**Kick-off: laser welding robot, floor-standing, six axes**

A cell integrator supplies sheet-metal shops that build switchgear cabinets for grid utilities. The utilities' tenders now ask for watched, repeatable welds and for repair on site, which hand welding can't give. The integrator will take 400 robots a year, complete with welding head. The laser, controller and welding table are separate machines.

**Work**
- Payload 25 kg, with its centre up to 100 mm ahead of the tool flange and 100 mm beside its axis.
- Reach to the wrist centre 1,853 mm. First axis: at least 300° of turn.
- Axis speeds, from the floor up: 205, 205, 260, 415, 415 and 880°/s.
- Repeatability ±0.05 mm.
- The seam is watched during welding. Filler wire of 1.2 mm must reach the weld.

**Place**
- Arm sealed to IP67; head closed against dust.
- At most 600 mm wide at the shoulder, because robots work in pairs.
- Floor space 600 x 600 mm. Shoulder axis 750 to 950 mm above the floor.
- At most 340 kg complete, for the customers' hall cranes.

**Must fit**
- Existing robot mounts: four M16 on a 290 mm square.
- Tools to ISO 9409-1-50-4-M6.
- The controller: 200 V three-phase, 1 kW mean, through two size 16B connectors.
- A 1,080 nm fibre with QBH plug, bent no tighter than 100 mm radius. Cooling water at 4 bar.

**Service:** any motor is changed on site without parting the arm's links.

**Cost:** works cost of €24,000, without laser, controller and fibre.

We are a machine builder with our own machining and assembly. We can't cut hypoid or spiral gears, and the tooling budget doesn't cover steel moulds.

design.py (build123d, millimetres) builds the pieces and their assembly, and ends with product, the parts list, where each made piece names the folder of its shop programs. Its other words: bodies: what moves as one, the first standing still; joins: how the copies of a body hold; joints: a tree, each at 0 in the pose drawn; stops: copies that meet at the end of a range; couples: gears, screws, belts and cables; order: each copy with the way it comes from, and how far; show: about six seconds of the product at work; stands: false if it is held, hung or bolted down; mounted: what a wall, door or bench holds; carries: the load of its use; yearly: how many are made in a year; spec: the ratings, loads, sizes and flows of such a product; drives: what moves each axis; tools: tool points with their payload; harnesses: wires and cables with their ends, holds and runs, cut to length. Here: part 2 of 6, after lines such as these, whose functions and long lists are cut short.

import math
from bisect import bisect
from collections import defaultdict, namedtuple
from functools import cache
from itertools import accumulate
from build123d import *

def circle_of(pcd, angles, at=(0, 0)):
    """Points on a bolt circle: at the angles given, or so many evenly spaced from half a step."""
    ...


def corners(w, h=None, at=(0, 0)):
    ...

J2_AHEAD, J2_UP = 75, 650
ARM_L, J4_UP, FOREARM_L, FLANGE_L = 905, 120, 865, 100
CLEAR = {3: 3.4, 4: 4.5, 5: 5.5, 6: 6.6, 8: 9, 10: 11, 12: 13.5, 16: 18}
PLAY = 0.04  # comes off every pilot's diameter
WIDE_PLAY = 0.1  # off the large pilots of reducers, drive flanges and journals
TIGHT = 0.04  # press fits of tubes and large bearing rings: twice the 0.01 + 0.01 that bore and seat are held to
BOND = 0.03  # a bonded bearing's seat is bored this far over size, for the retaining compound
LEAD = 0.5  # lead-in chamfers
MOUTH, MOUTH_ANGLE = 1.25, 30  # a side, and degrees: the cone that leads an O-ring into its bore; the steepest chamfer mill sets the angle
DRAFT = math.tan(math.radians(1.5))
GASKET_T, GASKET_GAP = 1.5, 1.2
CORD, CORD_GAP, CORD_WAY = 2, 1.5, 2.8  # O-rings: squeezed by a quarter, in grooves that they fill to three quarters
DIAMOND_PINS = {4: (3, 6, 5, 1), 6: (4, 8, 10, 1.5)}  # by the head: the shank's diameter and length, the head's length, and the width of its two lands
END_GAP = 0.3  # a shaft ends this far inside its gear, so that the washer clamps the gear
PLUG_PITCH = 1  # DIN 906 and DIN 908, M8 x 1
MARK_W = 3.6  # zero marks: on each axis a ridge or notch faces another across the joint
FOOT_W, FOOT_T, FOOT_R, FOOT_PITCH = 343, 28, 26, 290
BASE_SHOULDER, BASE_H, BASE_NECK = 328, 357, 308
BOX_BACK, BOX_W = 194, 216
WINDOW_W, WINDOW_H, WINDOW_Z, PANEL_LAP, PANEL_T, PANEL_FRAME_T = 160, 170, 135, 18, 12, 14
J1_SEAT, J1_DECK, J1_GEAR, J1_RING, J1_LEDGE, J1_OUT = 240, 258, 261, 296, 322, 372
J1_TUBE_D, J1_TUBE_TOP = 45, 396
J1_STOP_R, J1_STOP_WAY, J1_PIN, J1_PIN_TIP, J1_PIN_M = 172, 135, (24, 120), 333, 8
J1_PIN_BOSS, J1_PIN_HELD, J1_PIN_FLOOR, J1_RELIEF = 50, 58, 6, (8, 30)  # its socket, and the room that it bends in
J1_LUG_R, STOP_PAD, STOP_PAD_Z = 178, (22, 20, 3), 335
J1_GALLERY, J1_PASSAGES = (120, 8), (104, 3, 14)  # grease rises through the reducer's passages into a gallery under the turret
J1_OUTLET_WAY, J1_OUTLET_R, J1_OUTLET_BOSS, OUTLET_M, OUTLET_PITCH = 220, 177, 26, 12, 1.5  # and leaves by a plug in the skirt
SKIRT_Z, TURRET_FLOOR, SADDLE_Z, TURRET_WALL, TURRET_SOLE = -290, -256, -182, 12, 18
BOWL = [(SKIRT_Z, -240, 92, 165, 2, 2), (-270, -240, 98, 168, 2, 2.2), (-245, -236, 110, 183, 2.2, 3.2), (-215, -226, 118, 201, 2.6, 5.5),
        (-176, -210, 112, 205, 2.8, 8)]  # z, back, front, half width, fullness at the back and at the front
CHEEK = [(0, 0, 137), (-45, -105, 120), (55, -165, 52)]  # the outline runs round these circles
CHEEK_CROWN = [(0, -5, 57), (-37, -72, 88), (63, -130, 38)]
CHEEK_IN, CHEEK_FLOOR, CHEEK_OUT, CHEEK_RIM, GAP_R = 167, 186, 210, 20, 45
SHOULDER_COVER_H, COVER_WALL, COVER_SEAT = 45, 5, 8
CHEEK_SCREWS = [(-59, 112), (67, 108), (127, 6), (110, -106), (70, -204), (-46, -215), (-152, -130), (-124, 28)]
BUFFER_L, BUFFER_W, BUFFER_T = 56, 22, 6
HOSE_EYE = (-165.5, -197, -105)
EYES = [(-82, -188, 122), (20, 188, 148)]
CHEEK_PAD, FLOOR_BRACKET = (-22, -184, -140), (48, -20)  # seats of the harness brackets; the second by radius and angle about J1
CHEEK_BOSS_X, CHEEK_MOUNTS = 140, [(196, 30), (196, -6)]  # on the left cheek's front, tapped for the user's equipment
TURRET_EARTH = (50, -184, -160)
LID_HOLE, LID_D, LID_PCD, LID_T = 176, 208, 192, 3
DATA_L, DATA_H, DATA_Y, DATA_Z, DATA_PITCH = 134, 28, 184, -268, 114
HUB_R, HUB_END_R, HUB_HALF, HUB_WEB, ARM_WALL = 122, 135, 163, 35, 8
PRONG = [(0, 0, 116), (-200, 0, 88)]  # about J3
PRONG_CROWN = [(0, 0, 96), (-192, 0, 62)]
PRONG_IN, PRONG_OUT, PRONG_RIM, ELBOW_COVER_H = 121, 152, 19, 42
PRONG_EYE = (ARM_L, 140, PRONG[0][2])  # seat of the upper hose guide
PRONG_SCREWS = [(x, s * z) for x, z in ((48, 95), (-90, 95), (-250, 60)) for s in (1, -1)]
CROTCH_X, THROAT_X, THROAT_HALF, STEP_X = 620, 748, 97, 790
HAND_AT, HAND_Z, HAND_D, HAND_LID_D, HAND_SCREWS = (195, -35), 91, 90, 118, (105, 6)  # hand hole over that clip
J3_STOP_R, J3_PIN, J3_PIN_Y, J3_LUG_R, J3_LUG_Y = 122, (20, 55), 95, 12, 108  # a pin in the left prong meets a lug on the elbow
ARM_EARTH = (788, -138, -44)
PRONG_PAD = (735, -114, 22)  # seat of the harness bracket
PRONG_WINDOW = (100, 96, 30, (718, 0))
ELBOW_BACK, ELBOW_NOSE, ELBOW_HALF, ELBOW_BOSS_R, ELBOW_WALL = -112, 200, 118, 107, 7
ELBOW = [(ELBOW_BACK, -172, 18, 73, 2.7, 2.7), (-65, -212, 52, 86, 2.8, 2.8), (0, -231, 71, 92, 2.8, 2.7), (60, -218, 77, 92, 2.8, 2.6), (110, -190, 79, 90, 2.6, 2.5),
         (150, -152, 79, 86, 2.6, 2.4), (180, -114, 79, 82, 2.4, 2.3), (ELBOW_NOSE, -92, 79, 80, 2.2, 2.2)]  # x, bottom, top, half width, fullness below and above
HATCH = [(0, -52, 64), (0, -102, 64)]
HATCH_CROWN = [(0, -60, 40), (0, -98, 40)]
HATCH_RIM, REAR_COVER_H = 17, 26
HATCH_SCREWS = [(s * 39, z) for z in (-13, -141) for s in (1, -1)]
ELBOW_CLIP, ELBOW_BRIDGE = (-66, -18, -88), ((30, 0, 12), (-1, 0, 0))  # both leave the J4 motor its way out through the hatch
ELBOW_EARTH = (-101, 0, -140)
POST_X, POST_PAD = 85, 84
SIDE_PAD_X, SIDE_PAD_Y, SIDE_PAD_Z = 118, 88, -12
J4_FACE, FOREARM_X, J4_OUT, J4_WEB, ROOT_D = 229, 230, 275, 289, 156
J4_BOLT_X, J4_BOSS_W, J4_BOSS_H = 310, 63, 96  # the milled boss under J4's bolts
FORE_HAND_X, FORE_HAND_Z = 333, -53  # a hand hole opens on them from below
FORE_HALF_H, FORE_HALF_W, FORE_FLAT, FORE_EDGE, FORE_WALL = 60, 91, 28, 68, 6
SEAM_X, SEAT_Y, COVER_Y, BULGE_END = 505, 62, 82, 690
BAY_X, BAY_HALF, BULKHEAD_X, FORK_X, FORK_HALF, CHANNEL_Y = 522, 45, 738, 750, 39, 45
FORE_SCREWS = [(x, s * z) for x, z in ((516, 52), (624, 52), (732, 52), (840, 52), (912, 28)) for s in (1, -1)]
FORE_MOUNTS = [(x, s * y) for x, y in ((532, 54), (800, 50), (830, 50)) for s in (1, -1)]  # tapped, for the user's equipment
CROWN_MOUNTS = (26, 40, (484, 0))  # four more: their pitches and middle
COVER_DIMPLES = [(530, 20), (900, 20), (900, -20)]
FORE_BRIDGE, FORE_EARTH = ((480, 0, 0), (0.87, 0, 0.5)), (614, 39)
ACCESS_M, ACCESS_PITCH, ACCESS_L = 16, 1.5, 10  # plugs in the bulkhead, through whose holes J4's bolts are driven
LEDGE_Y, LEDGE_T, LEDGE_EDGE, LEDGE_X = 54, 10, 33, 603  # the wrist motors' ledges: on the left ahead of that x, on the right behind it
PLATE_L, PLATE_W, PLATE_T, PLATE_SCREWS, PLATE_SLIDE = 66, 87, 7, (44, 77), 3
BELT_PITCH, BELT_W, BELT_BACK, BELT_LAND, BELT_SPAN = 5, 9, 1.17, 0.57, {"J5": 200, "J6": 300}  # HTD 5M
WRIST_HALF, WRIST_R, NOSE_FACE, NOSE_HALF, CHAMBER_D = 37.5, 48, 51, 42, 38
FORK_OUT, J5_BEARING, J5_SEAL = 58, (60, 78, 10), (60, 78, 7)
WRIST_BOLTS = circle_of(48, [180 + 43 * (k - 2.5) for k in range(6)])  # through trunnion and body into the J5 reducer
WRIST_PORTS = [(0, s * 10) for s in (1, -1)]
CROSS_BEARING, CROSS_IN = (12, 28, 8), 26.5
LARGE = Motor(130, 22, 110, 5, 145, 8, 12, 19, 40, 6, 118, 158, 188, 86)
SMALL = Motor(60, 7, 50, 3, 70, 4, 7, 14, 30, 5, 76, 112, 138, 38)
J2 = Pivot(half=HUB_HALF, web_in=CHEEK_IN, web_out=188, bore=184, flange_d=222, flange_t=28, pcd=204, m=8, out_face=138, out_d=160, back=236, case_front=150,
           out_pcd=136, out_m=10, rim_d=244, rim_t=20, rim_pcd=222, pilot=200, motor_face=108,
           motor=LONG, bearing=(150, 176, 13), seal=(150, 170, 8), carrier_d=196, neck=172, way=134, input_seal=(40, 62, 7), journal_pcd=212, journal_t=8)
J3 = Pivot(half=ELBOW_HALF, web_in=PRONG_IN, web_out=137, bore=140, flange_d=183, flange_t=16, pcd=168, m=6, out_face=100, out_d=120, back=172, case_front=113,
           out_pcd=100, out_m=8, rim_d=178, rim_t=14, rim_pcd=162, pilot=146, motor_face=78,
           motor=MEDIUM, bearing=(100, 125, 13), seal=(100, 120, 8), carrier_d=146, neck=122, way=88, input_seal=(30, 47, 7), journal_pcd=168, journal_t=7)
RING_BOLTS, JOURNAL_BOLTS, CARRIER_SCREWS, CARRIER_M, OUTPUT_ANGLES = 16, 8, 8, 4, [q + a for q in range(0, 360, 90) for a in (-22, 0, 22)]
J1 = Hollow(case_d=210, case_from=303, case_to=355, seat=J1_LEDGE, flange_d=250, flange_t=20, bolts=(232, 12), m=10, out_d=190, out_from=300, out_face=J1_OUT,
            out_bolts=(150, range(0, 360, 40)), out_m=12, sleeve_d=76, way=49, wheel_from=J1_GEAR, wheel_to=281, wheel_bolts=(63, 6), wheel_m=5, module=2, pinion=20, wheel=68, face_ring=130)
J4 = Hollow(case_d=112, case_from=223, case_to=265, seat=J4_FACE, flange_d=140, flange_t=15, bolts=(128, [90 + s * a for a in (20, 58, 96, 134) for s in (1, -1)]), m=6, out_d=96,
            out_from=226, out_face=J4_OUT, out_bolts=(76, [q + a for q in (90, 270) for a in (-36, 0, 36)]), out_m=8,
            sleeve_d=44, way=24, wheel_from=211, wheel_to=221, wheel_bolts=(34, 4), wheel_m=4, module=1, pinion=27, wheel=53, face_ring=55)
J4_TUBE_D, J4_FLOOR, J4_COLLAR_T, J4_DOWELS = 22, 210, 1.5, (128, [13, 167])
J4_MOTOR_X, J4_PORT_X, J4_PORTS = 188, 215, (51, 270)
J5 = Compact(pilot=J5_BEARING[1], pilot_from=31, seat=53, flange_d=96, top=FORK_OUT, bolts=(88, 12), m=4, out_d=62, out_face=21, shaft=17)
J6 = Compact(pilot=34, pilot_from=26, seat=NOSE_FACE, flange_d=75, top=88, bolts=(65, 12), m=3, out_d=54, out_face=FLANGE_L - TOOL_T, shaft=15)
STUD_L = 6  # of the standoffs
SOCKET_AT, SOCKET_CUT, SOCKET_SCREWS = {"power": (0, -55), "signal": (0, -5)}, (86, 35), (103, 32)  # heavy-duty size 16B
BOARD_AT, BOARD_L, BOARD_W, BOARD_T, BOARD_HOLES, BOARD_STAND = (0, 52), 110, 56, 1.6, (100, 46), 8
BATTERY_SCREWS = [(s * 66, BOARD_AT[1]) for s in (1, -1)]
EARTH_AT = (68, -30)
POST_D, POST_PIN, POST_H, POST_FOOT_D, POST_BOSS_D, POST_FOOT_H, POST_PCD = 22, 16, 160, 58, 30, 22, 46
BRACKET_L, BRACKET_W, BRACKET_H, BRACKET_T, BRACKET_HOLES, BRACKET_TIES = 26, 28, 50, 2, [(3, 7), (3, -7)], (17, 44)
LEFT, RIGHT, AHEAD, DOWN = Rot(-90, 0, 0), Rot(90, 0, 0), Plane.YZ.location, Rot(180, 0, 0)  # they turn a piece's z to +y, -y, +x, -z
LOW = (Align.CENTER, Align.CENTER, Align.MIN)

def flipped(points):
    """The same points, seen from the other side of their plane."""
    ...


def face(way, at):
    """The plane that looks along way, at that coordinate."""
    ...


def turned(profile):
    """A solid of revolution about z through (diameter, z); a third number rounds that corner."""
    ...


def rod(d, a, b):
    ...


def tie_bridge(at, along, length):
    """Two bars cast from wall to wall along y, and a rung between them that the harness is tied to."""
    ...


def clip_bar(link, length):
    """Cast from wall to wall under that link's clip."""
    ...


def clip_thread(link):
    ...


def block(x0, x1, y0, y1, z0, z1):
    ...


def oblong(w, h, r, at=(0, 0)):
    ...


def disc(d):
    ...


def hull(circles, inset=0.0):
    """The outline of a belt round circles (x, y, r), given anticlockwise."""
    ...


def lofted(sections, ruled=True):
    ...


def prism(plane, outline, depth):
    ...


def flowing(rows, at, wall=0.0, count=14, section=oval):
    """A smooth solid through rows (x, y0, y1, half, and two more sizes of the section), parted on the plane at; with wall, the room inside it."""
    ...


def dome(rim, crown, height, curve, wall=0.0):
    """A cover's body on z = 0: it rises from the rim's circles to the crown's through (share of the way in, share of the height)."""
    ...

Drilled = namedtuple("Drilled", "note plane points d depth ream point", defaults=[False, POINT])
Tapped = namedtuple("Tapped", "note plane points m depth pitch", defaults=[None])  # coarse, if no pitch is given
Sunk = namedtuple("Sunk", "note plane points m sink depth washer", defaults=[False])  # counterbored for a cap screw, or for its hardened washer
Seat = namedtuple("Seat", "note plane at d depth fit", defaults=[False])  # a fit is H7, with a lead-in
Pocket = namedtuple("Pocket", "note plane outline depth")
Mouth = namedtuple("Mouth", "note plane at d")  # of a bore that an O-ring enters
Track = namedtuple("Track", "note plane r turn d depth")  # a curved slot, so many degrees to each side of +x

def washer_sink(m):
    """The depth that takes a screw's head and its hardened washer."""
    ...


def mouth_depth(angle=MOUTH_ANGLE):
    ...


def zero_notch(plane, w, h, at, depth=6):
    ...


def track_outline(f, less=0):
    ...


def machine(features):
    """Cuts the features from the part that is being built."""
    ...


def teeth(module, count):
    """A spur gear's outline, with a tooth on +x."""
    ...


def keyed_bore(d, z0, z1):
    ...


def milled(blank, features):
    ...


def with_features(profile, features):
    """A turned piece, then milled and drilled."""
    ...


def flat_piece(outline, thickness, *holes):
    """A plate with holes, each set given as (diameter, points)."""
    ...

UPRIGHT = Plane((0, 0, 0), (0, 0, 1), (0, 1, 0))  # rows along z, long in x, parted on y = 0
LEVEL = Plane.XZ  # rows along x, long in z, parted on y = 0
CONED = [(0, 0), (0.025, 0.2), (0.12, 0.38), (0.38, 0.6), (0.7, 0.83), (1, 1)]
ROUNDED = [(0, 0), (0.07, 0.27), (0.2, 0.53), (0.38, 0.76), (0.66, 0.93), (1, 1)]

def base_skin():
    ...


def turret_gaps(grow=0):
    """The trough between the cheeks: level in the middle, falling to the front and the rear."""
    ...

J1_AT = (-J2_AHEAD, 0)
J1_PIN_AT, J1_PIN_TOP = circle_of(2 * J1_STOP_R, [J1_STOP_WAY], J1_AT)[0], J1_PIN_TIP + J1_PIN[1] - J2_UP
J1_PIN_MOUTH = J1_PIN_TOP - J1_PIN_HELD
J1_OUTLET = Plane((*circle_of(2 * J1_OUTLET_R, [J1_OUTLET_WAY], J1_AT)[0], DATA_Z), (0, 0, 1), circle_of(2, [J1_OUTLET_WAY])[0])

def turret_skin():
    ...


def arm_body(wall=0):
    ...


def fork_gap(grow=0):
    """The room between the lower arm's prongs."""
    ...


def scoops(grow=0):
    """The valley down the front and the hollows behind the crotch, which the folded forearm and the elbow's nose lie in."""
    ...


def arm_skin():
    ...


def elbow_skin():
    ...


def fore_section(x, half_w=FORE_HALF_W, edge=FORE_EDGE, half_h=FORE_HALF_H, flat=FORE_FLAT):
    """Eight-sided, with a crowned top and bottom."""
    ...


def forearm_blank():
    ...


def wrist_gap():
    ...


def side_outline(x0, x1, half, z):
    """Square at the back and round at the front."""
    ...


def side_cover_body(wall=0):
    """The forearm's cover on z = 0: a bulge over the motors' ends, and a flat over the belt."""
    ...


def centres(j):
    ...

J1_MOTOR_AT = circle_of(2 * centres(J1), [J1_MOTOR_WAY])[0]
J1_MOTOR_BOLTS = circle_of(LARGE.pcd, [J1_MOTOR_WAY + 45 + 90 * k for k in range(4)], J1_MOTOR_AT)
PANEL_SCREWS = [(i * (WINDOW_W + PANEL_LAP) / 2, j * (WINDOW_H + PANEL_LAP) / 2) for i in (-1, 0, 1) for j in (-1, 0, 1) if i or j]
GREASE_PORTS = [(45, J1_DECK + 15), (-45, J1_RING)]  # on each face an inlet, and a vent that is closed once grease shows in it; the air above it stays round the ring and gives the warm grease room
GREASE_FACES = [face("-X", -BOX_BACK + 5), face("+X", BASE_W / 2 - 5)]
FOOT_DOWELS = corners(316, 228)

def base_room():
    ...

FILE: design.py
def base_features():
    deck, motor = face("-Z", J1_SEAT), flipped([J1_MOTOR_AT])[0]
    return [Seat("motor pilot", deck, motor, LARGE.pilot, LARGE.pilot_h + CORD_GAP, True),
            Seat("pinion hole", deck, motor, 54, J1_DECK - J1_SEAT + 1),
            Tapped("motor screws", deck, flipped(J1_MOTOR_BOLTS), LARGE.m, 10.5),
            Drilled("foot bolts", face("+Z", FOOT_T), corners(FOOT_PITCH), CLEAR[16], FOOT_T + 0.2),
            *[Seat("foot spot face", face("+Z", FOOT_T), p, 34, 2) for p in corners(FOOT_PITCH)],
            Drilled("locating holes", face("+Z", FOOT_T), FOOT_DOWELS, 6, FOOT_T + 4),
            Seat("flange room", face("+Z", BASE_H), (0, 0), J1.flange_d + 6, BASE_H - J1.seat),
            Seat("reducer pilot", face("+Z", J1.seat), (0, 0), J1.case_d, J1.seat - J1_RING + 1, True), Mouth("reducer pilot", face("+Z", J1.seat), (0, 0), J1.case_d),
            Tapped("reducer bolts", face("+Z", J1.seat), circle_of(*J1.bolts), J1.m, 17.5),
            Seat("tube collar", face("+Z", J1_DECK), (0, 0), J1_TUBE_D + 10, 1),
            Seat("tube seat", face("+Z", J1_DECK - 1), (0, 0), J1_TUBE_D, J1_DECK - J1_SEAT, True),
            Tapped("panel screws", face("-X", -BOX_BACK), [(u, v + WINDOW_Z) for u, v in PANEL_SCREWS], 5, 8.5),
            *[Tapped("grease ports", plane, GREASE_PORTS, 8, 12, PLUG_PITCH) for plane in GREASE_FACES], clip_thread("base")]


def make_base():
    with BuildPart() as base:
        add(base_skin())
        add(base_room(), mode=Mode.SUBTRACT)
        machine(base_features())
    return base.part


def panel_outline():
    return oblong(WINDOW_W + 2 * PANEL_LAP, WINDOW_H + 2 * PANEL_LAP, 8)


def panel_features():
    """The threads are blind, so that none passes a gasket by."""
    outside, inside = face("+Z", PANEL_T), face("-Z", 0)
    return [Tapped("socket and battery screws", outside, [*(p for at in SOCKET_AT.values() for p in corners(*SOCKET_SCREWS, at)), *BATTERY_SCREWS], 4, 7.2),
            Tapped("earth screw", inside, flipped([EARTH_AT]), 4, 7.2), Tapped("standoffs", inside, flipped(corners(*BOARD_HOLES, BOARD_AT)), 3, STUD_L + 1),
            Drilled("screws", outside, PANEL_SCREWS, CLEAR[5], PANEL_T + 3), Drilled("battery leads", outside, [(0, BOARD_AT[1] + 22)], 10, PANEL_T + 4)]


def panel_blank():
    return flat_piece(panel_outline() - [oblong(*SOCKET_CUT, 2, at) for at in SOCKET_AT.values()], PANEL_T)


def make_connector_panel():
    with BuildPart() as panel:
        add(panel_blank())
        machine(panel_features())
    return panel.part


def make_panel_gasket():
    return flat_piece(panel_outline() - oblong(WINDOW_W, WINDOW_H, 12), GASKET_T, (CLEAR[5], PANEL_SCREWS))


def make_encoder_board():
    return flat_piece(oblong(BOARD_L, BOARD_W, 2), BOARD_T, (3.2, corners(*BOARD_HOLES)))


def make_harness_bracket():
    x = -BRACKET_L / 2
    with BuildPart() as bracket:
        with BuildSketch(Plane.XZ) as section:
            Polygon((x, 0), (-x, 0), (-x, BRACKET_T), (x + BRACKET_T, BRACKET_T), (x + BRACKET_T, BRACKET_H), (x, BRACKET_H), align=None)
            fillet(section.vertices().sort_by_distance((x, 0, 0))[0], 2 * BRACKET_T)
            fillet(section.vertices().sort_by_distance((x + BRACKET_T, BRACKET_T, 0))[0], BRACKET_T)
        extrude(amount=BRACKET_W / 2, both=True)
        add([rod(CLEAR[4], (*p, -1), (*p, 5)) for p in BRACKET_HOLES], mode=Mode.SUBTRACT)
        add([rod(6, (x - 1, 0, z), (x + 5, 0, z)) for z in BRACKET_TIES], mode=Mode.SUBTRACT)
    return bracket.part


def tube_profile(d, wall, start, collar, collar_t, end):
    """A cable tube: pressed in up to its collar, with both mouths broken for the harness."""
    bore = d - 2 * wall
    return [(bore + 1.6, start), (d - 1, start), (d + TIGHT, start + 1), (d + TIGHT, collar), (d + 4, collar), (d + 4, collar + collar_t), (d, collar + collar_t),
            (d, end - 2), (d - 1.4, end), (bore + 1.6, end), (bore, end - 0.8), (bore, start + 0.8)]


J1_TUBE = tube_profile(J1_TUBE_D, 3, J1_SEAT + 1, J1_DECK - 1, 3, J1_TUBE_TOP)
J4_TUBE = tube_profile(J4_TUBE_D, 2, ELBOW_NOSE + 0.5, J4_FLOOR - J4_COLLAR_T, J4_COLLAR_T, J4_WEB)


def make_j1_cable_tube():
    return turned(J1_TUBE)


def make_j4_cable_tube():
    return turned(J4_TUBE)


def liner_profile(tube, bore, collar_d, collar_t, bell):
    """It lines a cable tube from end to end, and the harness leaves over its bell mouth."""
    d, start, end = tube[-1][0], tube[0][1], tube[-3][1]
    return [(bore + 1.6, start), (d - 0.6, start), (d + 2 * TIGHT, start + 2), (d + 2 * TIGHT, end), (collar_d, end), (collar_d, end + collar_t), (bore, end + collar_t, bell), (bore, start + 2)]


J1_LINER, J4_LINER = liner_profile(J1_TUBE, 34, 52, 4, 8), liner_profile(J4_TUBE, 15, 21, 2, 2.5)


def make_j1_tube_liner():
    return turned(J1_LINER)


def make_j4_tube_liner():
    return turned(J4_LINER)


# ================================================================ spur gears
def pinion_span(motor):
    return motor.pilot_h + 1, motor.shaft_l + END_GAP


def pinion(motor, module, count):
    z0, z1 = pinion_span(motor)
    with BuildPart() as gear:
        extrude(Pos(0, 0, z0) * teeth(module, count), z1 - z0, dir=(0, 0, 1))
        add(keyed_bore(motor.shaft, z0, z1), mode=Mode.SUBTRACT)
    return gear.part


def make_j1_pinion():
    return pinion(LARGE, J1.module, J1.pinion)


def make_j4_pinion():
    return pinion(SMALL, J4.module, J4.pinion)


def centre_gear_features(j):
    return [Seat("pilot", face("+Z", j.wheel_to + 2), (0, 0), j.sleeve_d, 2, True),
            Seat("bore", face("+Z", j.wheel_to), (0, 0), j.way, j.wheel_to - j.wheel_from),
            Sunk("screws", face("-Z", j.wheel_from), circle_of(*j.wheel_bolts), j.wheel_m, j.wheel_m + 0.5, j.wheel_to - j.wheel_from + 0.5)]


def centre_gear(j):
    with BuildPart() as gear:
        extrude(Pos(0, 0, j.wheel_from) * teeth(j.module, j.wheel), j.wheel_to + 2 - j.wheel_from, dir=(0, 0, 1))
        machine(centre_gear_features(j))
    return gear.part


def make_j1_centre_gear():
    return centre_gear(J1)


def make_j4_centre_gear():
    return centre_gear(J4)


# ================================================================ J2 and J3: a reducer on the left, a hollow journal on the right
def journal_pilot(j):
    """Its bore lets the seal carrier through."""
    return j.carrier_d + 2


def carrier_screws(j, at=(0, 0), angles=CARRIER_SCREWS):
    return circle_of(j.carrier_d - 10, angles, at)


def carrier_t(j):
    return j.seal[2] + j.bearing[2]


def fork_features(j, at, rim):
    """In the link that stands still: seats for the reducer's case on the left and for the journal on the right."""
    out = []
    for way, s, bore, bolts, m in (("+Y", 1, j.bore, (j.pcd, RING_BOLTS), j.m), ("-Y", -1, journal_pilot(j), (j.journal_pcd, JOURNAL_BOLTS), 6)):
        web = face(way, s * j.web_out)
        out += [Seat("flange room", face(way, s * rim), at, j.flange_d + 6, rim - j.web_out),
                Seat("pilot bore", web, at, bore, j.web_out - j.web_in + 1, True), Mouth("pilot bore", web, at, bore),
                Tapped("flange bolts", web, circle_of(*bolts, at), m, 1.75 * j.m)]
    return out


def hub_features(j, x, z):
    """In the link that turns: the drive flange's seat on the left, the seal carrier's on the right, and behind it a way that the motor passes."""
    left, right, rim = face("+Y", j.half), face("-Y", -j.half), face("+Y", j.half - j.rim_t)
    floor = right.offset(-carrier_t(j))
    return [Seat("drive flange recess", left, (x, -z), j.rim_d + 1, j.rim_t),
            Seat("drive flange pilot", rim, (x, -z), j.pilot, j.half - j.rim_t - j.motor_face + 2, True), Mouth("drive flange pilot", rim, (x, -z), j.pilot),
            Tapped("drive flange bolts", rim, circle_of(j.rim_pcd, RING_BOLTS, (x, -z)), j.m, 2 * j.m - 0.5),
            Seat("seal carrier recess", right, (x, z), j.carrier_d, carrier_t(j), True), Tapped("seal carrier screws", floor, carrier_screws(j, (x, z)), CARRIER_M, 9.5),
            Seat("motor way", floor, (x, z), j.neck, HUB_WEB - carrier_t(j) + 1)]


def carrier_profile(j, stock=0):
    """It holds bearing and lip seal, and comes out with both when the motor is changed. Being steel, it keeps the bearing's press fit in the warm hub."""
    back, shoulder, seat = j.half - carrier_t(j), j.half - j.seal[2], j.bearing[1] - TIGHT - 2 * stock
    return [(seat + 2 * (LEAD + stock), back), (j.carrier_d - 1, back), (j.carrier_d - WIDE_PLAY, back + LEAD), (j.carrier_d - WIDE_PLAY, j.half), (j.seal[1] + 2 * LEAD, j.half), (j.seal[1], j.half - LEAD),
            (j.seal[1], shoulder), (seat, shoulder), (seat, back + LEAD + stock)]


def carrier_features(j):
    top = face("+Z", j.half)
    return [Sunk("screws", top, carrier_screws(j), CARRIER_M, CARRIER_M + 0.2, carrier_t(j) + 0.2), Tapped("puller threads", top, carrier_screws(j, angles=[0, 180]), 5, 10)]


def make_j2_seal_carrier():
    return with_features(carrier_profile(J2), carrier_features(J2))


def make_j3_seal_carrier():
    return with_features(carrier_profile(J3), carrier_features(J3))


def stop_pin_profile(d, length):
    """Of tough steel, which bends in a crash; pressed into a reamed hole of d."""
    return [(0, 0), (d - 2 * LEAD, 0), (d + TIGHT, 2), (d + TIGHT, length - 2), (d - 2 * LEAD, length), (0, length)]


J1_STOP_PIN = [(0, 0), (J1_PIN[0] - 2, 0), (J1_PIN[0] - PLAY, 1), (J1_PIN[0] - PLAY, J1_PIN[1] - 1), (J1_PIN[0] - 2, J1_PIN[1]), (0, J1_PIN[1])]
J1_PIN_THREAD = Tapped("screw", face("+Z", J1_PIN[1]), [(0, 0)], J1_PIN_M, 15)


def make_j1_stop_pin():
    """It slides into its socket and hangs on one screw."""
    return with_features(J1_STOP_PIN, [J1_PIN_THREAD])


def make_j3_stop_pin():
    return turned(stop_pin_profile(*J3_PIN))


def o_ring_groove(d, z, play=PLAY):
    """In a pilot that goes into a bore of d."""
    return [(d - play, z - CORD_WAY / 2), (d - 2 * CORD_GAP, z - CORD_WAY / 2), (d - 2 * CORD_GAP, z + CORD_WAY / 2), (d - play, z + CORD_WAY / 2)]


GROOVE_AT = 6  # from a pilot's shoulder
OUTPUT_GROOVE_AT = 3.5  # from a reducer's output face


def input_seal_floor(j):
    return j.out_face - CORD_GAP - j.input_seal[2] - 1


def drive_flange_profile(j):
    rim, room, seal, pilot, c, ring = j.half - j.rim_t, j.case_front - 2, j.input_seal, j.motor.pilot, LEAD, j.out_face - CORD_GAP
    return [(pilot + 2 * c, j.motor_face), (j.pilot - 2, j.motor_face), (j.pilot - WIDE_PLAY, j.motor_face + 1), *o_ring_groove(j.pilot, rim - GROOVE_AT, WIDE_PLAY),
            (j.pilot - WIDE_PLAY, rim), (j.rim_d, rim), (j.rim_d, j.half), (j.bore + 2, j.half), (j.bore + 2, room), (j.out_d + 2 * MOUTH, room), (j.out_d, room - mouth_depth(20)), (j.out_d, j.out_face),
            (seal[1] + 4 * CORD, j.out_face), (seal[1] + 4 * CORD, ring), (seal[1] + 2 * c, ring), (seal[1], ring - c), (seal[1], input_seal_floor(j)), (seal[0] + 4, input_seal_floor(j)),
            (seal[0] + 4, j.motor_face + j.motor.pilot_h + c), (pilot, j.motor_face + j.motor.pilot_h + c), (pilot, j.motor_face + c)]


def drive_flange_features(j):
    inner = face("-Z", j.motor_face)
    return [Sunk("rim bolts", face("+Z", j.half), circle_of(j.rim_pcd, RING_BOLTS), j.m, washer_sink(j.m), j.rim_t + 0.5, True),
            Sunk("output bolts", inner, circle_of(j.out_pcd, OUTPUT_ANGLES), j.out_m, washer_sink(j.out_m), j.out_face - j.motor_face + 0.5, True),
            Tapped("motor screws", inner, circle_of(j.motor.pcd, 4), j.motor.m, 2 * j.motor.m + 1)]


def drive_flange(j):
    with BuildPart() as flange:
        add(turned(drive_flange_profile(j)))
        machine(drive_flange_features(j))
    return flange.part


def make_j2_drive_flange():
    return drive_flange(J2)


def make_j3_drive_flange():
    return drive_flange(J3)


def journal_profile(j):
    """It slides in its bearing, since the reducer's bearings locate the joint; the bell mouth is for the harness."""
    nose, d, top, pilot = j.half - carrier_t(j) - 2, j.bearing[0] - PLAY, j.web_out + j.journal_t, journal_pilot(j)
    return [(j.way + 4, nose), (d - 2, nose), (d, nose + 2), (d, j.web_in), (pilot - 2, j.web_in), (pilot - WIDE_PLAY, j.web_in + 1), *o_ring_groove(pilot, j.web_out - GROOVE_AT, WIDE_PLAY),
            (pilot - WIDE_PLAY, j.web_out), (j.flange_d + 2, j.web_out), (j.flange_d + 2, top), (pilot - 16, top), (j.way, j.web_in + 4), (j.way, nose + 2)]


def journal_features(j):
    return [Drilled("flange bolts", face("+Z", j.web_out + j.journal_t), circle_of(j.journal_pcd, JOURNAL_BOLTS), CLEAR[6], j.journal_t + 0.5)]


def journal(j):
    with BuildPart() as part:
        add(turned(journal_profile(j)))
        machine(journal_features(j))
    return part.part


def make_j2_journal():
    return journal(J2)


def make_j3_journal():
    return journal(J3)


# ================================================================ turret
J1_OUT_Z = J1_OUT - J2_UP
PIN_RELIEF = Track("stop pin relief", Plane((*J1_AT, SKIRT_Z), circle_of(2, [J1_STOP_WAY])[0], (0, 0, -1)), J1_STOP_R, *J1_RELIEF, J1_PIN_MOUTH - SKIRT_Z)
FLOOR_BRACKET_SEAT = Pos(*J1_AT, TURRET_FLOOR) * Rot(0, 0, FLOOR_BRACKET[1]) * Pos(FLOOR_BRACKET[0], 0) * Rot(0, 0, 180)
DATA_SCREWS = [(s * DATA_PITCH / 2, 0) for s in (1, -1)]


def turret_room():
    with BuildPart() as room:
        add(flowing(BOWL, UPRIGHT, TURRET_WALL, count=9) & block(-300, 200, -CHEEK_IN, CHEEK_IN, SKIRT_Z + TURRET_SOLE, SADDLE_Z - TURRET_WALL - 2))
        for gap in turret_gaps(TURRET_WALL)[1:]:
            add(gap, mode=Mode.SUBTRACT)
        add(rod(J1.out_d + 24, (*J1_AT, SKIRT_Z), (*J1_AT, TURRET_FLOOR + 3)), mode=Mode.SUBTRACT)
        add([rod(J1_PIN_BOSS - 2, (*J1_PIN_AT, SKIRT_Z), (*J1_PIN_AT, SADDLE_Z)), prism(PIN_RELIEF.plane, track_outline(PIN_RELIEF, -22), -PIN_RELIEF.depth - 10),
             prism(J1_OUTLET, disc(J1_OUTLET_BOSS - 2), -80)], mode=Mode.SUBTRACT)
        add(rod(LID_D, (*J1_AT, SADDLE_Z - 17), (*J1_AT, SADDLE_Z)), mode=Mode.SUBTRACT)
        add(rod(LID_HOLE - 8, (*J1_AT, TURRET_FLOOR + 10), (*J1_AT, SADDLE_Z + 1)))
        add(rod(46, (-60, -120, -226), (-45, -200, -182)))  # harness tunnel to the right cheek
        for s in (1, -1):
            add(lofted([face("-Y", s * y) * hull(CHEEK, inset) for y, inset in ((CHEEK_FLOOR, CHEEK_RIM + 1), (CHEEK_OUT + 4, CHEEK_RIM))]))
        add(rod(J2.flange_d + 16, (0, -J2.web_out - 3, 0), (0, J2.web_out + 3, 0)), mode=Mode.SUBTRACT)
    return room.part


def bracket_features(pad, turn):
    x, y, z = pad
    holes = [(Pos(x, z) * Rot(0, 0, turn) * Pos(*p)).position for p in BRACKET_HOLES]
    return [Seat("bracket seat", face("-Y", y - 3), (x, z), 42, 3), Tapped("bracket screws", face("-Y", y), [(p.X, p.Y) for p in holes], 4, 9.5)]


def turret_features():
    lid, floor, earth = face("+Z", SADDLE_Z - 4), face("+Z", TURRET_FLOOR), face("-Y", TURRET_EARTH[1])
    return [*fork_features(J2, (0, 0), CHEEK_OUT), *bracket_features(CHEEK_PAD, 0),
            Seat("earth face", earth.offset(3), TURRET_EARTH[::2], 42, 3), Tapped("earth screw", earth, [TURRET_EARTH[::2]], 4, 9.5),
            Tapped("cover screws", face("-Y", -CHEEK_OUT), CHEEK_SCREWS, 5, 13),
            Tapped("cover screws", face("+Y", CHEEK_OUT), flipped(CHEEK_SCREWS), 5, 13),
            Tapped("data plate screws", face("-Y", -DATA_Y), [(u - J2_AHEAD, DATA_Z) for u, _ in DATA_SCREWS], 6, 12),
            Tapped("hose eye", face("-X", HOSE_EYE[0]), [(-HOSE_EYE[1], HOSE_EYE[2])], 8, 12),
            Seat("lid recess", face("+Z", SADDLE_Z), J1_AT, LID_D + 2, 4),
            Seat("lid opening and floor", lid, J1_AT, LID_HOLE, SADDLE_Z - 4 - TURRET_FLOOR),
            Tapped("lid screws", lid, circle_of(LID_PCD, 8, J1_AT), 4, 7.2),
            Drilled("output bolts", floor, circle_of(*J1.out_bolts, J1_AT), CLEAR[J1.out_m], TURRET_FLOOR - J1_OUT_Z + 0.5),
            Seat("seal bore", floor, J1_AT, 62, 8.5, True),
            Seat("tube hole", floor, J1_AT, J1_TUBE_D + 5, TURRET_FLOOR - J1_OUT_Z + 0.5),
            *[Seat("eye bolt seat", face("+Z", z + 8), (x, y), 32, 8) for x, y, z in EYES],
            *[Tapped("eye bolt", face("+Z", z), [(x, y)], 12, 23.5) for x, y, z in EYES],
            Tapped("floor bracket screws", Plane(FLOOR_BRACKET_SEAT), BRACKET_HOLES, 4, 7.2),
            Tapped("equipment mounts", face("+X", CHEEK_BOSS_X + 0.5), CHEEK_MOUNTS, 6, 9),
            Tapped("grease outlet", J1_OUTLET, [(0, 0)], OUTLET_M, 14, OUTLET_PITCH), Drilled("grease way", J1_OUTLET, [(0, 0)], OUTLET_M - OUTLET_PITCH, J1_OUTLET_R - J1_GALLERY[0] / 2 + 6, point=118),
            PIN_RELIEF, Seat("stop pin", face("-Z", J1_PIN_MOUTH), flipped([J1_PIN_AT])[0], J1_PIN[0], J1_PIN_HELD, True),
            Sunk("stop pin screw", face("+Z", SADDLE_Z), [J1_PIN_AT], J1_PIN_M, SADDLE_Z - J1_PIN_TOP - J1_PIN_FLOOR, SADDLE_Z - J1_PIN_TOP + 0.5, True),
            Mouth("reducer pilot", face("-Z", SKIRT_Z), J1_AT, J1.out_d), Seat("reducer pilot", face("-Z", SKIRT_Z), J1_AT, J1.out_d, J1_OUT_Z - SKIRT_Z, True),
            Seat("O-ring seat", face("-Z", J1_OUT_Z), J1_AT, J1.face_ring, CORD_GAP), Seat("grease gallery", face("-Z", J1_OUT_Z + CORD_GAP), J1_AT, J1_GALLERY[0], J1_GALLERY[1] - CORD_GAP)]


def make_turret():
    with BuildPart() as turret:
        add(turret_skin())
        add(turret_room(), mode=Mode.SUBTRACT)
        machine(turret_features())
    return turret.part


def make_turret_lid():
    return flat_piece(disc(LID_D), LID_T, (CLEAR[4], circle_of(LID_PCD, 8)))


def make_lid_gasket():
    return flat_piece(disc(LID_D), GASKET_T, (CLEAR[4], circle_of(LID_PCD, 8)), (LID_HOLE, [(0, 0)]))


def make_data_plate():
    return flat_piece(hull([(s * (DATA_L - DATA_H) / 2, 0, DATA_H / 2) for s in (1, -1)]), 2, (CLEAR[6], DATA_SCREWS))


def rubber_pad(length, width, thickness):
    return flat_piece(oblong(length, width, 2), thickness)


def make_j1_stop_pad():
    return rubber_pad(*STOP_PAD)


def make_buffer():
    return rubber_pad(BUFFER_L, BUFFER_W, BUFFER_T)


# ================================================================ covers and gaskets
Cover = namedtuple("Cover", "rim crown height curve screws m land")
RIGHT_SHOULDER = Cover(CHEEK, CHEEK_CROWN, SHOULDER_COVER_H, CONED, CHEEK_SCREWS, 5, CHEEK_RIM)
LEFT_SHOULDER = RIGHT_SHOULDER._replace(rim=flipped(CHEEK)[::-1], crown=flipped(CHEEK_CROWN)[::-1], screws=flipped(CHEEK_SCREWS))  # the mirror image
ELBOW_COVER = Cover(PRONG, PRONG_CROWN, ELBOW_COVER_H, ROUNDED, PRONG_SCREWS, 5, PRONG_RIM)
REAR_COVER = Cover(HATCH, HATCH_CROWN, REAR_COVER_H, ROUNDED, HATCH_SCREWS, 5, HATCH_RIM)


def cover_body(c):
    """The dome, with a notch for each screw."""
    rim = hull(c.rim, -6).outer_wire()
    with BuildPart() as body:
        add(dome(c.rim, c.crown, c.height, c.curve))
        for p in c.screws:
            mouth = rim.closest_points(Vertex(*p, 0))[0]
            add(lofted([Pos(0, 0, z) * hull([(*p, 6 + DRAFT * z), (mouth.X, mouth.Y, 8 + DRAFT * z)]) for z in (COVER_SEAT + 1.5, c.height + 1)]), mode=Mode.SUBTRACT)
    return body.part


def cover_room(c):
    with BuildPart() as room:
        add(dome(c.rim, c.crown, c.height, c.curve, COVER_WALL))
        with Locations(*c.screws):
            Cone(10.5, 10.5 + DRAFT * c.height, c.height, align=LOW, mode=Mode.SUBTRACT)
    return room.part


def cover_features(c):
    return [Sunk("screws", face("+Z", c.height), c.screws, c.m, c.height - COVER_SEAT, c.height + 0.2)]


def cover(c):
    with BuildPart() as part:
        add(cover_body(c))
        add(cover_room(c), mode=Mode.SUBTRACT)
        machine(cover_features(c))
    return part.part


def gasket(c):
    return flat_piece(hull(c.rim, 0.5) - hull(c.rim, c.land), GASKET_T, (CLEAR[c.m], c.screws))


def make_right_shoulder_cover():
    return cover(RIGHT_SHOULDER)


def make_left_shoulder_cover():
    return cover(LEFT_SHOULDER)


def make_elbow_cover():
    return cover(ELBOW_COVER)


def make_rear_cover():
    return cover(REAR_COVER)


def make_shoulder_gasket():
    return gasket(RIGHT_SHOULDER)


def make_elbow_gasket():
    return gasket(ELBOW_COVER)


def make_rear_gasket():
    return gasket(REAR_COVER)


FORE_SEAT = {x: 7 if x < BULGE_END else 15 for x, _ in FORE_SCREWS}  # height of each screw's seat in the cover


def forearm_cover_room():
    with BuildPart() as room:
        add(side_cover_body(COVER_WALL))
        with Locations(*FORE_SCREWS):
            Cone(6.3, 7, 28, align=LOW, mode=Mode.SUBTRACT)
    return room.part


def forearm_cover_features():
    return [Sunk("screws", face("+Z", 22), [p for p in FORE_SCREWS if FORE_SEAT[p[0]] == seat], 4, 22 - seat, 22.2) for seat in sorted(set(FORE_SEAT.values()))]


def cover_dimples():
    return [Drilled("dimple", face("+Z", FORE_HALF_W - SEAT_Y - 1 if p[0] < BULGE_END else COVER_Y - SEAT_Y), [p], 4, 1) for p in COVER_DIMPLES]

def make_forearm_cover():
    with BuildPart() as part:
        add(side_cover_body())
        add(forearm_cover_room(), mode=Mode.SUBTRACT)
        machine(forearm_cover_features() + cover_dimples())
    return part.part


def make_forearm_gasket():
    return flat_piece(side_outline(SEAM_X + 1, FOREARM_L, FORE_HALF_H - 0.5, 0) - side_outline(BAY_X, FOREARM_L, BAY_HALF + 1, 0), GASKET_T, (CLEAR[4], FORE_SCREWS))


# ================================================================ lower arm
def arm_room():
    inner = 2 * (HUB_R - ARM_WALL)
    with BuildPart() as room:
        add(arm_body(ARM_WALL) & block(30, STEP_X - 25, -128, 128, -200, 200))
        add(fork_gap(ARM_WALL), mode=Mode.SUBTRACT)
        add(scoops(ARM_WALL), mode=Mode.SUBTRACT)
        add(rod(2 * HUB_R - 4, (0, 118, 0), (0, HUB_HALF, 0)), mode=Mode.SUBTRACT)  # the ring for the drive flange's bolts runs all round
        add(LEFT * Rot(0, 0, 180) * turned([(0, -HUB_HALF - 8), (J2.neck - 8, -HUB_HALF - 8), (J2.neck - 8, HUB_WEB - HUB_HALF), (inner, HUB_WEB - HUB_HALF, 8), (inner, 108, 4), (J2.pilot - 8, 114),
                                           (J2.pilot - 8, HUB_HALF + 8), (0, HUB_HALF + 8)]))
        for s in (1, -1):
            add(prism(face("-Y", s * (THROAT_HALF + 22)), oblong(*PRONG_WINDOW), -s * 33))
            add(Pos(ARM_L, 0, 0) * prism(face("-Y", s * (J3.web_out + 2)), hull(PRONG, PRONG_RIM), -s * 22))
        x, y, z = PRONG_PAD
        add(rod(44, (x, y - 2, z), (x, -THROAT_HALF, z)), mode=Mode.SUBTRACT)
        add(clip_bar("lower arm", 200), mode=Mode.SUBTRACT)
        add(rod(40, *[(ARM_L - J3_STOP_R, y, 0) for y in (J3_PIN_Y, J3_PIN_Y + J3_PIN[1])]), mode=Mode.SUBTRACT)
        add(rod(HAND_LID_D + 16, (*HAND_AT, HAND_Z - 13), (*HAND_AT, HUB_R)), mode=Mode.SUBTRACT)
        add(rod(HAND_D - 8, (*HAND_AT, HAND_Z - 14), (*HAND_AT, HUB_R)))
    return room.part


def arm_features():
    screws, lid, earth = [(ARM_L + x, z) for x, z in PRONG_SCREWS], face("+Z", HAND_Z), face("-Y", ARM_EARTH[1])
    return [*hub_features(J2, 0, 0), *fork_features(J3, (ARM_L, 0), PRONG_OUT), *bracket_features(PRONG_PAD, 90),
            Tapped("cover screws", face("-Y", -PRONG_OUT), screws, 5, 13), Tapped("cover screws", face("+Y", PRONG_OUT), screws, 5, 13),
            Drilled("stop pin", face("+Y", PRONG_OUT), [(ARM_L - J3_STOP_R, 0)], J3_PIN[0], 42, True), zero_notch(face("+Y", HUB_HALF), MARK_W, 10, (0, HUB_END_R)),
            Seat("earth face", earth.offset(3), ARM_EARTH[::2], 30, 3), Tapped("earth screw", earth, [ARM_EARTH[::2]], 4, 9.5),
            Seat("hand lid seat", lid.offset(18), HAND_AT, HAND_LID_D + 2, 18), Seat("hand hole", lid, HAND_AT, HAND_D, 14), Tapped("hand lid screws", lid, circle_of(*HAND_SCREWS, HAND_AT), 4, 7.2),
            Tapped("hose guide", face("+Z", PRONG_EYE[2]), [PRONG_EYE[:2]], 8, 12), clip_thread("lower arm")]


def make_lower_arm():
    with BuildPart() as arm:
        add(arm_skin())
        add(arm_room(), mode=Mode.SUBTRACT)
        machine(arm_features())
    return arm.part


def make_hand_lid():
    return flat_piece(disc(HAND_LID_D), LID_T, (CLEAR[4], circle_of(*HAND_SCREWS)))


def make_hand_lid_gasket():
    return flat_piece(disc(HAND_LID_D), GASKET_T, (CLEAR[4], circle_of(*HAND_SCREWS)), (HAND_D, [(0, 0)]))


# ================================================================ elbow
J4_MOTOR_AT = (0, -centres(J4))


def elbow_room():
    inner, web = 2 * (ELBOW_BOSS_R - 10), HUB_WEB - ELBOW_HALF
    with BuildPart() as room:
        add(flowing(ELBOW, LEVEL, ELBOW_WALL) & block(ELBOW_BACK + 17, ELBOW_NOSE - 18, web, 200, -300, 200))
        add(Pos(0, 0, -J4_UP) * LEFT * turned([(0, -ELBOW_HALF - 4), (J3.neck - 8, -ELBOW_HALF - 4), (J3.neck - 8, web), (inner, web, 10), (inner, 80, 10), (J3.pilot - 8, 80),
                                              (J3.pilot - 8, ELBOW_HALF + 4), (0, ELBOW_HALF + 4)]))
        add(prism(face("-X", ELBOW_BACK + 25), hull(HATCH, HATCH_RIM), 32))
        add(rod(92, (ELBOW_NOSE - 25, 0, 0), (ELBOW_NOSE + 7, 0, 0)))
        add(prism(face("+X", ELBOW_NOSE - 25), oblong(56, 56, 9, J4_MOTOR_AT), 32))
        add(rod(POST_FOOT_D, (POST_X, 0, POST_PAD - 18), (POST_X, 0, POST_PAD)), mode=Mode.SUBTRACT)
        add([clip_bar("elbow", 130), tie_bridge(*ELBOW_BRIDGE, 130)], mode=Mode.SUBTRACT)
        x, y, z = ELBOW_EARTH
        add(prism(face("+X", x - 2), oblong(20, 40, 8, (y, z - 11)), 14), mode=Mode.SUBTRACT)
    return room.part


def elbow_features():
    nose = face("+X", ELBOW_NOSE)
    return [*hub_features(J3, 0, -J4_UP),
            Pocket("J4 motor way", nose, oblong(SMALL.square + 3, SMALL.square + 3, 9, J4_MOTOR_AT), 19),
            Tapped("J4 bolts", nose, circle_of(*J4.bolts), J4.m, 12.5),
            *[Drilled("J4 dowels", nose, [p], d, 10, True) for p, d in zip(circle_of(*J4_DOWELS), (6, DIAMOND_PINS[6][0]))],
            Tapped("rear cover screws", face("-X", ELBOW_BACK), HATCH_SCREWS, 5, 13),
            Seat("earth face", face("-X", ELBOW_EARTH[0] - 2), ELBOW_EARTH[1:], 16, 2), Tapped("earth screw", face("-X", ELBOW_EARTH[0]), [ELBOW_EARTH[1:]], 4, 13.5),
            zero_notch(face("+Y", ELBOW_HALF), MARK_W, 10, (0, J4_UP - ELBOW_BOSS_R + 2)),
            Pocket("post pad", face("+Z", POST_PAD + 4), oblong(76, 76, 11, (POST_X, 0)), 4),
            Tapped("post screws", face("+Z", POST_PAD), circle_of(POST_PCD, 4, (POST_X, 0)), 5, 12),
            Seat("plug seat", face("-Y", -SIDE_PAD_Y - 2), (SIDE_PAD_X, SIDE_PAD_Z), 20, 4),
            Tapped("leak test port", face("-Y", -SIDE_PAD_Y + 2), [(SIDE_PAD_X, SIDE_PAD_Z)], 8, 14, PLUG_PITCH), clip_thread("elbow")]


def make_elbow_housing():
    with BuildPart() as elbow:
        add(elbow_skin())
        add(elbow_room(), mode=Mode.SUBTRACT)
        machine(elbow_features())
    return elbow.part


J4_HOUSING = [(0, ELBOW_NOSE), (ROOT_D, ELBOW_NOSE), (ROOT_D, J4_FACE - LEAD), (ROOT_D - 2 * LEAD, J4_FACE), (0, J4_FACE)]


J4_PORT_FACES = [Plane((*circle_of(ROOT_D, [a])[0], J4_PORT_X), z_dir=circle_of(2, [a])[0]) for a in J4_PORTS]  # grease in and out


def j4_motor_boss():
    return oblong(SMALL.square, SMALL.square, SMALL.corner, J4_MOTOR_AT)


def j4_housing_features():
    back, front, floor, boss = face("-Z", ELBOW_NOSE), face("+Z", J4_FACE), face("+Z", J4_FLOOR), face("-Z", J4_MOTOR_X)
    motor, thick = flipped([J4_MOTOR_AT])[0], J4_FACE - ELBOW_NOSE
    return [Seat("motor pilot", boss, motor, SMALL.pilot, SMALL.pilot_h + CORD_GAP, True),
            Seat("pinion room", boss, motor, 33, J4.case_from - J4_MOTOR_X),
            Tapped("motor screws", boss, circle_of(SMALL.pcd, 4, motor), SMALL.m, 8.5),
            *[f for plane in J4_PORT_FACES for f in (Tapped("grease port", plane, [(0, 0)], 8, 11, PLUG_PITCH), Drilled("grease way", plane, [(0, 0)], 5, 48))],
            Drilled("dowels", back, flipped(circle_of(*J4_DOWELS)), 6, 10, True),
            Seat("O-ring seat", front, (0, 0), J4.case_d + 2 * CORD_WAY, CORD_GAP),
            Seat("reducer pilot", front.offset(-CORD_GAP), (0, 0), J4.case_d, J4_FACE - J4.case_from - 1, True),
            Seat("gear room", front, (0, 0), 62, J4_FACE - J4_FLOOR),
            Seat("tube collar", floor, (0, 0), J4_TUBE_D + 5, J4_COLLAR_T),
            Seat("tube seat", floor.offset(-J4_COLLAR_T), (0, 0), J4_TUBE_D, J4_FLOOR - ELBOW_NOSE - 1, True),
            Drilled("bolts", front, circle_of(*J4.bolts), CLEAR[J4.m], thick + 0.2), zero_notch(front, 6, MARK_W, (-ROOT_D / 2 - 1.5, 0))]


def make_j4_gear_housing():
    with BuildPart() as housing:
        add(turned(J4_HOUSING))
        add(prism(face("+Z", J4_MOTOR_X), j4_motor_boss(), ELBOW_NOSE - J4_MOTOR_X))
        machine(j4_housing_features())
    return housing.part


# ================================================================ forearm
TURNED_OVER = Rot(180, 0, 0)  # from the forearm's left side to its right
MOTOR_X = {axis: FOREARM_L - span for axis, span in BELT_SPAN.items()}  # the wrist motors lie across it, J5's shaft to the left and J6's to the right
FORK_BORE = J5.pilot + BOND  # bored through both prongs in line
FORE_HAND = Plane((FORE_HAND_X, 0, FORE_HAND_Z), (1, 0, 0), (0, 0, -1))


def bay_outline():
    return oblong(BULKHEAD_X - BAY_X, 2 * BAY_HALF, 6.5, ((BULKHEAD_X + BAY_X) / 2, 0))


def forearm_room(stock=0):
    with BuildPart() as channel:
        add(prism(face("+Y", CHANNEL_Y), side_outline(BULKHEAD_X - 1, FOREARM_L, BAY_HALF - 1, 0), 24))
        add(rod(J5.flange_d + 8, (FOREARM_L, 0, 0), (FOREARM_L, FORK_OUT, 0)), mode=Mode.SUBTRACT)
    inner = dict(half_w=FORE_HALF_W - FORE_WALL, edge=FORE_EDGE - 3, half_h=FORE_HALF_H - FORE_WALL, flat=FORE_FLAT - 2)
    with BuildPart() as room:
        add(lofted([fore_section(J4_WEB, 78, 57, 53, 25), fore_section(322, **inner), fore_section(SEAM_X - FORE_WALL, **inner)]))
        add(prism(face("+X", SEAM_X - 10), oblong(96, 2 * (FORE_HALF_H - FORE_WALL), 6), BULKHEAD_X - SEAM_X + 10))
        add(prism(face("-Y", SEAT_Y + 7), bay_outline(), 2 * SEAT_Y + 14))
        add([block(LEDGE_X, end, side * (LEDGE_Y - LEDGE_T), side * (LEDGE_Y + stock), s * LEDGE_EDGE, s * FORE_HALF_H)
             for side, end in ((1, MOTOR_X["J5"] + PLATE_L / 2), (-1, BAY_X)) for s in (1, -1)], mode=Mode.SUBTRACT)
        add([channel.part, TURNED_OVER * channel.part])
        add([prism(FORE_HAND.offset(-12), disc(HAND_LID_D + 16), 20), prism(face("+Z", FORE_HALF_H - 12), oblong(CROWN_MOUNTS[0] + 16, CROWN_MOUNTS[1] + 16, 8, CROWN_MOUNTS[2]), 12)], mode=Mode.SUBTRACT)
        add(prism(FORE_HAND.offset(-13), disc(HAND_D), 40))
        add(rod(ACCESS_M, *[(x, 0, -J4.out_bolts[0] / 2) for x in (FORE_HAND_X, FORE_HAND_X + HAND_D)]))  # the lowest bolt's way
        add(prism(face("+X", J4_OUT), oblong(J4_BOSS_W, J4_BOSS_H + 30, 12, (0, 14)), J4_BOLT_X + 2 - J4_OUT), mode=Mode.SUBTRACT)
        add(AHEAD * turned([(0, FOREARM_X - 7), (134, FOREARM_X - 7), (134, 249), (106, 249), (106, 264), (36, 264), (36, J4_BOLT_X + 3), (0, J4_BOLT_X + 3)]))
        add(tie_bridge(*FORE_BRIDGE, FORE_HALF_W), mode=Mode.SUBTRACT)
    return room.part


def forearm_features():
    root, pilot, web, seat, wrist = face("-X", FOREARM_X), face("-X", J4.case_to + 3), face("-X", J4_OUT), face("+Y", J5.seat), (FOREARM_L, 0)
    out = [Seat("flange room", root, (0, 0), J4.flange_d + 4, 23), Seat("case room", root, (0, 0), J4.case_d + 4, J4.case_to + 3 - FOREARM_X),
           Seat("reducer pilot", pilot, (0, 0), J4.out_d, J4_OUT - J4.case_to - 3, True), Mouth("reducer pilot", pilot, (0, 0), J4.out_d),
           Seat("O-ring seat", web, (0, 0), J4.face_ring, CORD_GAP), Seat("seal bore", web.offset(-CORD_GAP), (0, 0), 47, 7.5, True), Seat("tube hole", web, (0, 0), 42, J4_BOLT_X - J4_OUT + 3),
           Drilled("output bolts", web, circle_of(*J4.out_bolts), CLEAR[J4.out_m], J4_BOLT_X - J4_OUT + 3), zero_notch(root, 6, MARK_W, (ROOT_D / 2 + 1.5, 0)),
           Tapped("access holes", face("+X", FORK_X), circle_of(*J4.out_bolts), ACCESS_M, FORK_X - BULKHEAD_X + 3, ACCESS_PITCH),
           Tapped("equipment mounts", face("+Z", FORE_HALF_H + 1.5), FORE_MOUNTS, 5, 9), Tapped("equipment mounts", face("+Z", FORE_HALF_H + 2.5), corners(*CROWN_MOUNTS), 5, 9),
           Seat("hand cover seat", FORE_HAND.offset(26), (0, 0), HAND_LID_D + 2, 26), Tapped("hand cover screws", FORE_HAND, circle_of(*HAND_SCREWS), 4, 7.2),
           Pocket("bolt seat", face("-Z", FORE_HAND_Z), oblong(22, J4_BOSS_W + 21, 10.5, (J4_BOLT_X + 11, 0)), J4_BOSS_H / 2 - FORE_HAND_Z),
           Seat("reducer flange room", face("+Y", SEAT_Y), wrist, J5.flange_d + 1, SEAT_Y - J5.seat), Tapped("reducer screws", seat, circle_of(*J5.bolts, wrist), J5.m, 8.2),
           Seat("fork bore", seat, wrist, FORK_BORE, J5.seat + FORK_OUT + 1, True), Mouth("reducer seat", seat, wrist, FORK_BORE), Mouth("bearing seat", face("-Y", -FORK_OUT), wrist, FORK_BORE),
           Tapped("earth screw", face("+Y", LEDGE_Y), flipped([FORE_EARTH]), 4, LEDGE_T + 1.5)]
    for way, s, axis in (("+Y", 1, "J5"), ("-Y", -1, "J6")):
        out += [Tapped("cover screws", face(way, s * SEAT_Y), FORE_SCREWS, 4, 10.5),
                Tapped("motor plate screws", face(way, s * LEDGE_Y), corners(*PLATE_SCREWS, (MOTOR_X[axis], 0)), 4, LEDGE_T + 1.5)]
    return out


def make_forearm():
    with BuildPart() as forearm:
        add(forearm_blank())
        add(wrist_gap(), mode=Mode.SUBTRACT)
        add(forearm_room(), mode=Mode.SUBTRACT)
        machine(forearm_features())
    return forearm.part


def hand_cover_body():
    """It carries on the forearm's outer face."""
    with BuildPart() as body:
        add(FORE_HAND.offset(GASKET_GAP).location.inverse() * forearm_blank())
        Cone(HAND_LID_D / 2, HAND_LID_D / 2 - 30 * DRAFT, 30, align=LOW, mode=Mode.INTERSECT)
    return body.part


def hand_cover_features():
    return [Sunk("screws", face("+Z", 24), circle_of(*HAND_SCREWS), 4, 24 - LID_T, 24.2)]


def make_forearm_hand_cover():
    return milled(hand_cover_body(), hand_cover_features())


def motor_plate_blank():
    return flat_piece(oblong(PLATE_L, PLATE_W, 4), PLATE_T)


def motor_plate_features():
    """It slides on its slots to tension the belt."""
    back = face("-Z", 0)
    return [Seat("motor pilot", back, (0, 0), SMALL.pilot, PLATE_T + 0.5, True), Tapped("motor screws", back, circle_of(SMALL.pcd, 4), SMALL.m, PLATE_T + 1.5),
            *[Pocket("slot", back, oblong(CLEAR[4] + 2 * PLATE_SLIDE, CLEAR[4], 2.2, p), PLATE_T + 0.5) for p in corners(*PLATE_SCREWS)]]


def make_wrist_motor_plate():
    return milled(motor_plate_blank(), motor_plate_features())


# ================================================================ wrist: z runs along J5, and x toward the tool
def wrist_body_blank():
    return prism(face("+Z", -WRIST_HALF), hull([(0, 0, WRIST_R), *((NOSE_FACE - 4, s * (NOSE_HALF - 4), 4) for s in (-1, 1))]), 2 * WRIST_HALF)


def wrist_body_features():
    left, floor, right, nose, back = face("+Z", WRIST_HALF), face("+Z", J5.pilot_from - 1), face("-Z", -WRIST_HALF), face("+X", NOSE_FACE), face("-X", -WRIST_R)
    joint, through = face("+Z", J5.out_face), J5.out_face + WRIST_HALF + 0.5
    return [Seat("reducer room", left, (0, 0), J5.pilot + 2, WRIST_HALF - J5.pilot_from + 1),
            Seat("output pilot", floor, (0, 0), J5.out_d, J5.pilot_from - 1 - J5.out_face, True), Mouth("output pilot", floor, (0, 0), J5.out_d),
            Seat("bevel chamber", joint, (0, 0), CHAMBER_D, through, True), Mouth("bevel chamber", right, (0, 0), CHAMBER_D),
            Drilled("bolts", joint, WRIST_BOLTS, CLEAR[6], through), zero_notch(right, MARK_W, 6, (0, WRIST_R + 1)),
            Seat("J6 reducer pilot", nose, (0, 0), J6.pilot, NOSE_FACE - 8, True), Mouth("J6 reducer pilot", nose, (0, 0), J6.pilot), Tapped("J6 reducer screws", nose, circle_of(*J6.bolts), J6.m, 8),
            Tapped("grease ports", back, WRIST_PORTS, 8, 11, PLUG_PITCH), Drilled("grease ways", back, WRIST_PORTS, 4, WRIST_R - CHAMBER_D / 2 + 1)]


def make_wrist_body():
    return milled(wrist_body_blank(), wrist_body_features())


CROSS_D, CROSS_SEAT, CROSS_LANDS = CROSS_BEARING[0], CROSS_BEARING[1] + BOND, (CROSS_IN + CROSS_BEARING[2], FORK_OUT - CROSS_BEARING[2])
TRUNNION_D, J5_BEARING_Y = J5_BEARING[0], FORK_HALF + J5_SEAL[2]
TRUNNION_COLLAR = J5_BEARING_Y + J5_BEARING[2]
RIGHT_TRUNNION = [(CROSS_SEAT + 1, CROSS_IN), (CHAMBER_D - 1, CROSS_IN), (CHAMBER_D - PLAY, CROSS_IN + LEAD), *o_ring_groove(CHAMBER_D, WRIST_HALF - GROOVE_AT), (CHAMBER_D - PLAY, WRIST_HALF),
                  (TRUNNION_D - 2, WRIST_HALF), (TRUNNION_D - PLAY, WRIST_HALF + 2.5), (TRUNNION_D - PLAY, J5_BEARING_Y - LEAD), (TRUNNION_D + TIGHT / 2, J5_BEARING_Y),
                  (TRUNNION_D + TIGHT / 2, TRUNNION_COLLAR), (TRUNNION_D + 5, TRUNNION_COLLAR), (TRUNNION_D + 5, FORK_OUT), (CROSS_SEAT + 1, FORK_OUT), (CROSS_SEAT, FORK_OUT - LEAD),
                  (CROSS_SEAT, CROSS_LANDS[1]), (24, CROSS_LANDS[1]), (24, CROSS_LANDS[0]), (CROSS_SEAT, CROSS_LANDS[0]), (CROSS_SEAT, CROSS_IN + LEAD)]


def right_trunnion_features():
    return [Drilled("bolts", face("+Z", FORK_OUT), WRIST_BOLTS, CLEAR[6], FORK_OUT - WRIST_HALF + 0.5)]


def make_right_trunnion():
    return with_features(RIGHT_TRUNNION, right_trunnion_features())


CROSS_SPACER = [(CROSS_D + 0.2, CROSS_LANDS[0]), (16, CROSS_LANDS[0]), (16, CROSS_LANDS[1]), (CROSS_D + 0.2, CROSS_LANDS[1])]


def make_cross_shaft_spacer():
    """It takes the end screw's clamp past the balls."""
    return turned(CROSS_SPACER)
